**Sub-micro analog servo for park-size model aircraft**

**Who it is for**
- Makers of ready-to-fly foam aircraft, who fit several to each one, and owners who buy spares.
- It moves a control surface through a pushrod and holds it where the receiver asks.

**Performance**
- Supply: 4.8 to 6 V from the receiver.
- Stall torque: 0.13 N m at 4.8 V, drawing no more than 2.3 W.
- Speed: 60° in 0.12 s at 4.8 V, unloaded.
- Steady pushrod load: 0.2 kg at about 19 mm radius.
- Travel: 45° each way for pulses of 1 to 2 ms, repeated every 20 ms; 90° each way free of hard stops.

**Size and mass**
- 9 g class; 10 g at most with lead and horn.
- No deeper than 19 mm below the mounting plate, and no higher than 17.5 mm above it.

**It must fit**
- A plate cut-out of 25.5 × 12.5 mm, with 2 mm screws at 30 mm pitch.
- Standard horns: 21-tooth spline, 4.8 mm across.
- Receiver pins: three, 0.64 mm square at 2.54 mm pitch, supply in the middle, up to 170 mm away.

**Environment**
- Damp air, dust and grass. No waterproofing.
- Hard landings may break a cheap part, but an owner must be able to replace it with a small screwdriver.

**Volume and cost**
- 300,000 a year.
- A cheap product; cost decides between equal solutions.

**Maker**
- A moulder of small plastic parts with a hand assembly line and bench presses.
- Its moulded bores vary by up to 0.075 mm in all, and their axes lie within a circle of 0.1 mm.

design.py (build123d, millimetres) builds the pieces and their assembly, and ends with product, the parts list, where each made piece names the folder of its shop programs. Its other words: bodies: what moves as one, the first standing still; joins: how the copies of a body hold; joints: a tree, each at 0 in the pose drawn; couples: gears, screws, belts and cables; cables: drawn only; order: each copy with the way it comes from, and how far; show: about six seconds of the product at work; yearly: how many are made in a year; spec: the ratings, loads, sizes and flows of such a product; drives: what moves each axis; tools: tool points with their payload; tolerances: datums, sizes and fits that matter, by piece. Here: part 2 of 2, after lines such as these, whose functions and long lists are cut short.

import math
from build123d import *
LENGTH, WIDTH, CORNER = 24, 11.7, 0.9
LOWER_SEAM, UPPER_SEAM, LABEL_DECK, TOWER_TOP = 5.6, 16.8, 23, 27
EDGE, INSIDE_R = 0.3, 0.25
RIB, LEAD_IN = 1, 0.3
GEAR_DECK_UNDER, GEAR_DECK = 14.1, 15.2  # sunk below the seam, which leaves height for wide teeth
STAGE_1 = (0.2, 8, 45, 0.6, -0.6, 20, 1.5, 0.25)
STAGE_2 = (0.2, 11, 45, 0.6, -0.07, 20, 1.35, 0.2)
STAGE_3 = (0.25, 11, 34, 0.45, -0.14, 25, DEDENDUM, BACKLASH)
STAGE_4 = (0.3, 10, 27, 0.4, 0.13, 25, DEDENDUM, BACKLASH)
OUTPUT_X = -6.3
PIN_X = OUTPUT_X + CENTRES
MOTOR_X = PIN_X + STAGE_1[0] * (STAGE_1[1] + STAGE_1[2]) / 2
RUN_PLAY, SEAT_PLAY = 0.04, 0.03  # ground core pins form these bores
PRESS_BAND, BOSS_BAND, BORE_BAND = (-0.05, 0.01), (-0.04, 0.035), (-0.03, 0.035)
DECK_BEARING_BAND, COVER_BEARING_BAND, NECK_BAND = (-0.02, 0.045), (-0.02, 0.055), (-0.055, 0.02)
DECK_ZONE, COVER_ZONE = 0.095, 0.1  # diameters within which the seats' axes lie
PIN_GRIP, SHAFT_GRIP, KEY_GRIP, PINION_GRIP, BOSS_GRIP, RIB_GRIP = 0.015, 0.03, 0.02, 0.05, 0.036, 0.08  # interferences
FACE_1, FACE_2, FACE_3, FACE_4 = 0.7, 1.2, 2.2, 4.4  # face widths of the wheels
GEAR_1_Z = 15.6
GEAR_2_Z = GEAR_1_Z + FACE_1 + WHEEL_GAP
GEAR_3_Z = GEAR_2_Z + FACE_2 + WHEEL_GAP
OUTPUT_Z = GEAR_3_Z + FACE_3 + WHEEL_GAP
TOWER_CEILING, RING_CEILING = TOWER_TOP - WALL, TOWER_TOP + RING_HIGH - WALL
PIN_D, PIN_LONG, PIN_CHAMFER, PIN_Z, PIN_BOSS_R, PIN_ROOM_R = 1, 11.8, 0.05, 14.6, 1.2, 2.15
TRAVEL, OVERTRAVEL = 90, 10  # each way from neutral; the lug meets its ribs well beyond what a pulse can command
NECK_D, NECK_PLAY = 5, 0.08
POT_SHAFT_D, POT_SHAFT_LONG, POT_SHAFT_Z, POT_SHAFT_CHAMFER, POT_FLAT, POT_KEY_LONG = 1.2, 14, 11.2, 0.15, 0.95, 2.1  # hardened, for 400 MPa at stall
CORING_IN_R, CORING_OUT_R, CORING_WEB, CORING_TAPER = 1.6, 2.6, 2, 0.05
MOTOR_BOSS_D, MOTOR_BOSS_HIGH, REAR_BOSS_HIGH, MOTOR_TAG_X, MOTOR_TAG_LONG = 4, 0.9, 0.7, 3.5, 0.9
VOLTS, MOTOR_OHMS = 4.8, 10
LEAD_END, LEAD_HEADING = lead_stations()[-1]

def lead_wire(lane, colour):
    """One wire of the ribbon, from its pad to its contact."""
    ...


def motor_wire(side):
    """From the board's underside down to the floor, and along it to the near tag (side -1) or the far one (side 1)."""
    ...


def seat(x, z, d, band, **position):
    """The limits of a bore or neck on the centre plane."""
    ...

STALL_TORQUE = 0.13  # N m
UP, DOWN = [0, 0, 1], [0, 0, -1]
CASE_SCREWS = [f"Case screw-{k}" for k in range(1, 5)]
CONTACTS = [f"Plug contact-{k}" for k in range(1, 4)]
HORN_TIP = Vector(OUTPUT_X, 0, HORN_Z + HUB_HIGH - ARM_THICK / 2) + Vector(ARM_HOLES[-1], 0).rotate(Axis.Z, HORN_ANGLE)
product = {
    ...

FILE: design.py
    "tolerances": {
        "Middle case": {"datums": [[0, WIDTH / 2 - EDGE, UPPER_SEAM], [PIN_X, 0, GEAR_DECK]], "features": [
            seat(PIN_X, GEAR_DECK, PIN_D - PIN_GRIP, PRESS_BAND, position=DECK_ZONE),
            seat(OUTPUT_X, GEAR_DECK_UNDER, POT_SHAFT_D + SEAT_PLAY, DECK_BEARING_BAND, position=DECK_ZONE),
            seat(MOTOR_X, GEAR_DECK - LEAD_IN, MOTOR_BOSS_D - BOSS_GRIP, BOSS_BAND, position=DECK_ZONE)]},
        "Top cover": {"datums": [[0, WIDTH / 2 - EDGE, UPPER_SEAM], [PIN_X, 0, TOWER_CEILING]], "features": [
            seat(PIN_X, TOWER_CEILING, PIN_D, BORE_BAND, position=COVER_ZONE),
            seat(OUTPUT_X, TOWER_TOP, NECK_D + NECK_PLAY, COVER_BEARING_BAND, position=COVER_ZONE)]},
        "First gear": {"features": [seat(0, FACE_1, PIN_D + RUN_PLAY, BORE_BAND)]},
        "Second gear": {"features": [seat(0, FACE_2, POT_SHAFT_D + RUN_PLAY, BORE_BAND)]},
        "Third gear": {"features": [seat(0, FACE_3, PIN_D + RUN_PLAY, BORE_BAND)]},
        "Output gear": {"features": [seat(0, CORING_WEB, POT_SHAFT_D - SHAFT_GRIP, PRESS_BAND), seat(0, TOWER_TOP - OUTPUT_Z, NECK_D, NECK_BAND)]},
    },
    "bodies": {
        "case": ["Middle case-1"],
        "output": ["Output gear-1", "Horn-1", "Horn screw-1", "Potentiometer shaft-1", "Potentiometer rotor-1"],
        "third gear": ["Third gear-1"],
        "second gear": ["Second gear-1"],
        "first gear": ["First gear-1"],
        "rotor": ["Motor rotor-1", "Motor pinion-1"],
    },
    "joins": [
        ["Motor can-1", "Middle case-1", "press"],
        ["Motor pinion-1", "Motor rotor-1", "press"],
        ["Gear pin-1", "Middle case-1", "press"],
        ["Potentiometer shaft-1", "Output gear-1", "press"],
        ["Potentiometer body-1", "Middle case-1", "snap"],
        ["Control board-1", "Potentiometer body-1", "solder"],
        ["Label-1", "Top cover-1", "glue"],
        *[[c, "Plug housing-1", "snap"] for c in CONTACTS],
    ],
    "joints": [
        {"name": "output", "type": "hinge", "on": "case", "moves": "output", "at": [OUTPUT_X, 0, TOWER_TOP], "axis": UP, "range": [-TRAVEL, TRAVEL]},
        {"name": "third gear", "type": "hinge", "on": "case", "moves": "third gear", "at": [PIN_X, 0, GEAR_3_Z + FACE_3], "axis": UP},
        {"name": "second gear", "type": "hinge", "on": "case", "moves": "second gear", "at": [OUTPUT_X, 0, GEAR_2_Z + FACE_2], "axis": UP},
        {"name": "first gear", "type": "hinge", "on": "case", "moves": "first gear", "at": [PIN_X, 0, GEAR_1_Z + FACE_1], "axis": UP},
        {"name": "rotor", "type": "hinge", "on": "case", "moves": "rotor", "at": [MOTOR_X, 0, GEAR_DECK_UNDER], "axis": UP},
    ],
    "couples": [
        {"follows": "third gear", "drive": "output", "ratio": -STAGE_4[2] / STAGE_4[1], "between": ["Third gear-1", "Output gear-1"]},
        {"follows": "second gear", "drive": "third gear", "ratio": -STAGE_3[2] / STAGE_3[1], "between": ["Second gear-1", "Third gear-1"]},
        {"follows": "first gear", "drive": "second gear", "ratio": -STAGE_2[2] / STAGE_2[1], "between": ["First gear-1", "Second gear-1"]},
        {"follows": "rotor", "drive": "first gear", "ratio": -STAGE_1[2] / STAGE_1[1], "between": ["Motor pinion-1", "First gear-1"]},
    ],
    # At 4.8 V the stalled motor draws 0.46 A through bridge and lead. Less 0.05 A of friction, that is 1.03 mN m;
    # x 192 x 0.65 for four greased stages gives 0.13 N m (0.165 at 6 V). 16300 rpm / 192 is 0.12 s for 60 degrees.
    "drives": [{"joint": "output", "by": ["Motor can-1", "Motor rotor-1"], "rated": 0.043, "peak": STALL_TORQUE, "speed": 500, "brake": False}],
    "tools": [{"on": "Horn-1", "at": list(HORN_TIP), "payload_kg": 0.2}],
    # Supply: 4.8 to 6 V from the receiver, 5 mA idle and 0.46 to 0.58 A at stall, by the red and brown wires to J1.2 and J1.3.
    # Second rail: 4.1 to 5.4 V and 5 mA through the diode D1, for the controller U1 and the potentiometer.
    # Command: a pulse every 20 ms, 1.5 ms at neutral, by the orange wire to J1.1 and through R1 to U1.
    # Motor: U1 gives the 2.5 A bridge Q1 to Q4 one drive pulse a frame, as in any analog servo; it feeds the motor by M1 and its two wires.
    # Sensor: the potentiometer's legs in RV1, across the second rail, with its wiper to U1.
    # There is no brake, fan or stop button; U1 lets the motor coast when the pulses stop.
    "cables": [
        lead_wire(-1, "#f09a20 plastic"), lead_wire(0, "#d82830 plastic"), lead_wire(1, "#5a3434 plastic"),
        motor_wire(-1), motor_wire(1),
    ],
    # The plug, strain relief, lead, board and motor wires arrive as one soldered harness, but are put in one by one
    # The teeth are greased before the top cover goes on, and the final test trims neutral and travel; neither is a step
    "order": [
        {"put": ["Middle case-1"]},
        {"group": "motor", "steps": [{"put": ["Motor can-1", "Motor rotor-1"]}, {"put": ["Motor pinion-1"], "from": UP, "travel": 5}]},
        {"put": ["@motor"], "from": DOWN, "travel": 16},
        {"put": ["Potentiometer body-1", "Potentiometer rotor-1"], "from": DOWN, "travel": 20},
        {"put": ["Control board-1"], "from": DOWN, "travel": 26},
        {"put": ["Strain relief-1"], "from": DOWN, "travel": 26},
        {"put": ["Gear pin-1"], "from": UP, "travel": 6},
        {"put": ["First gear-1"], "from": UP, "travel": 12},
        {"put": ["Second gear-1"], "from": UP, "travel": 15},
        {"put": ["Third gear-1"], "from": UP, "travel": 19},
        {"group": "output", "steps": [{"put": ["Output gear-1"]}, {"put": ["Potentiometer shaft-1"], "from": DOWN, "travel": 8}]},
        {"put": ["@output"], "from": UP, "travel": 23},
        {"put": ["Top cover-1"], "from": UP, "travel": 40},
        {"put": ["Bottom cover-1"], "from": DOWN, "travel": 34},
        {"put": CASE_SCREWS, "from": DOWN, "travel": 56},
        {"put": ["Label-1"], "from": UP, "travel": 46},
        {"put": ["Horn-1"], "from": UP, "travel": 46},
        {"put": ["Horn screw-1"], "from": UP, "travel": 56},
        {"group": "plug", "steps": [{"put": ["Plug housing-1"]}, {"put": CONTACTS, "from": list(Vector(-1, 0).rotate(Axis.Z, LEAD_HEADING)), "travel": 15}]},
        {"put": ["@plug"], "from": UP, "travel": 10},
    ],
    "show": [
        {"move": {"output": 45}, "seconds": 0.8},
        {"move": {"output": -45}, "seconds": 1.2},
        {"move": {"output": 85}, "seconds": 1.4},
        {"move": {"output": -85}, "seconds": 1.6},
        {"move": {"output": 0}, "seconds": 1},
    ],
    "spec": {"grams": 9, "volts": VOLTS, "watts": round(VOLTS ** 2 / MOTOR_OHMS, 1), "loads": [{"joint": "output", "newton_metres": STALL_TORQUE}]},
}
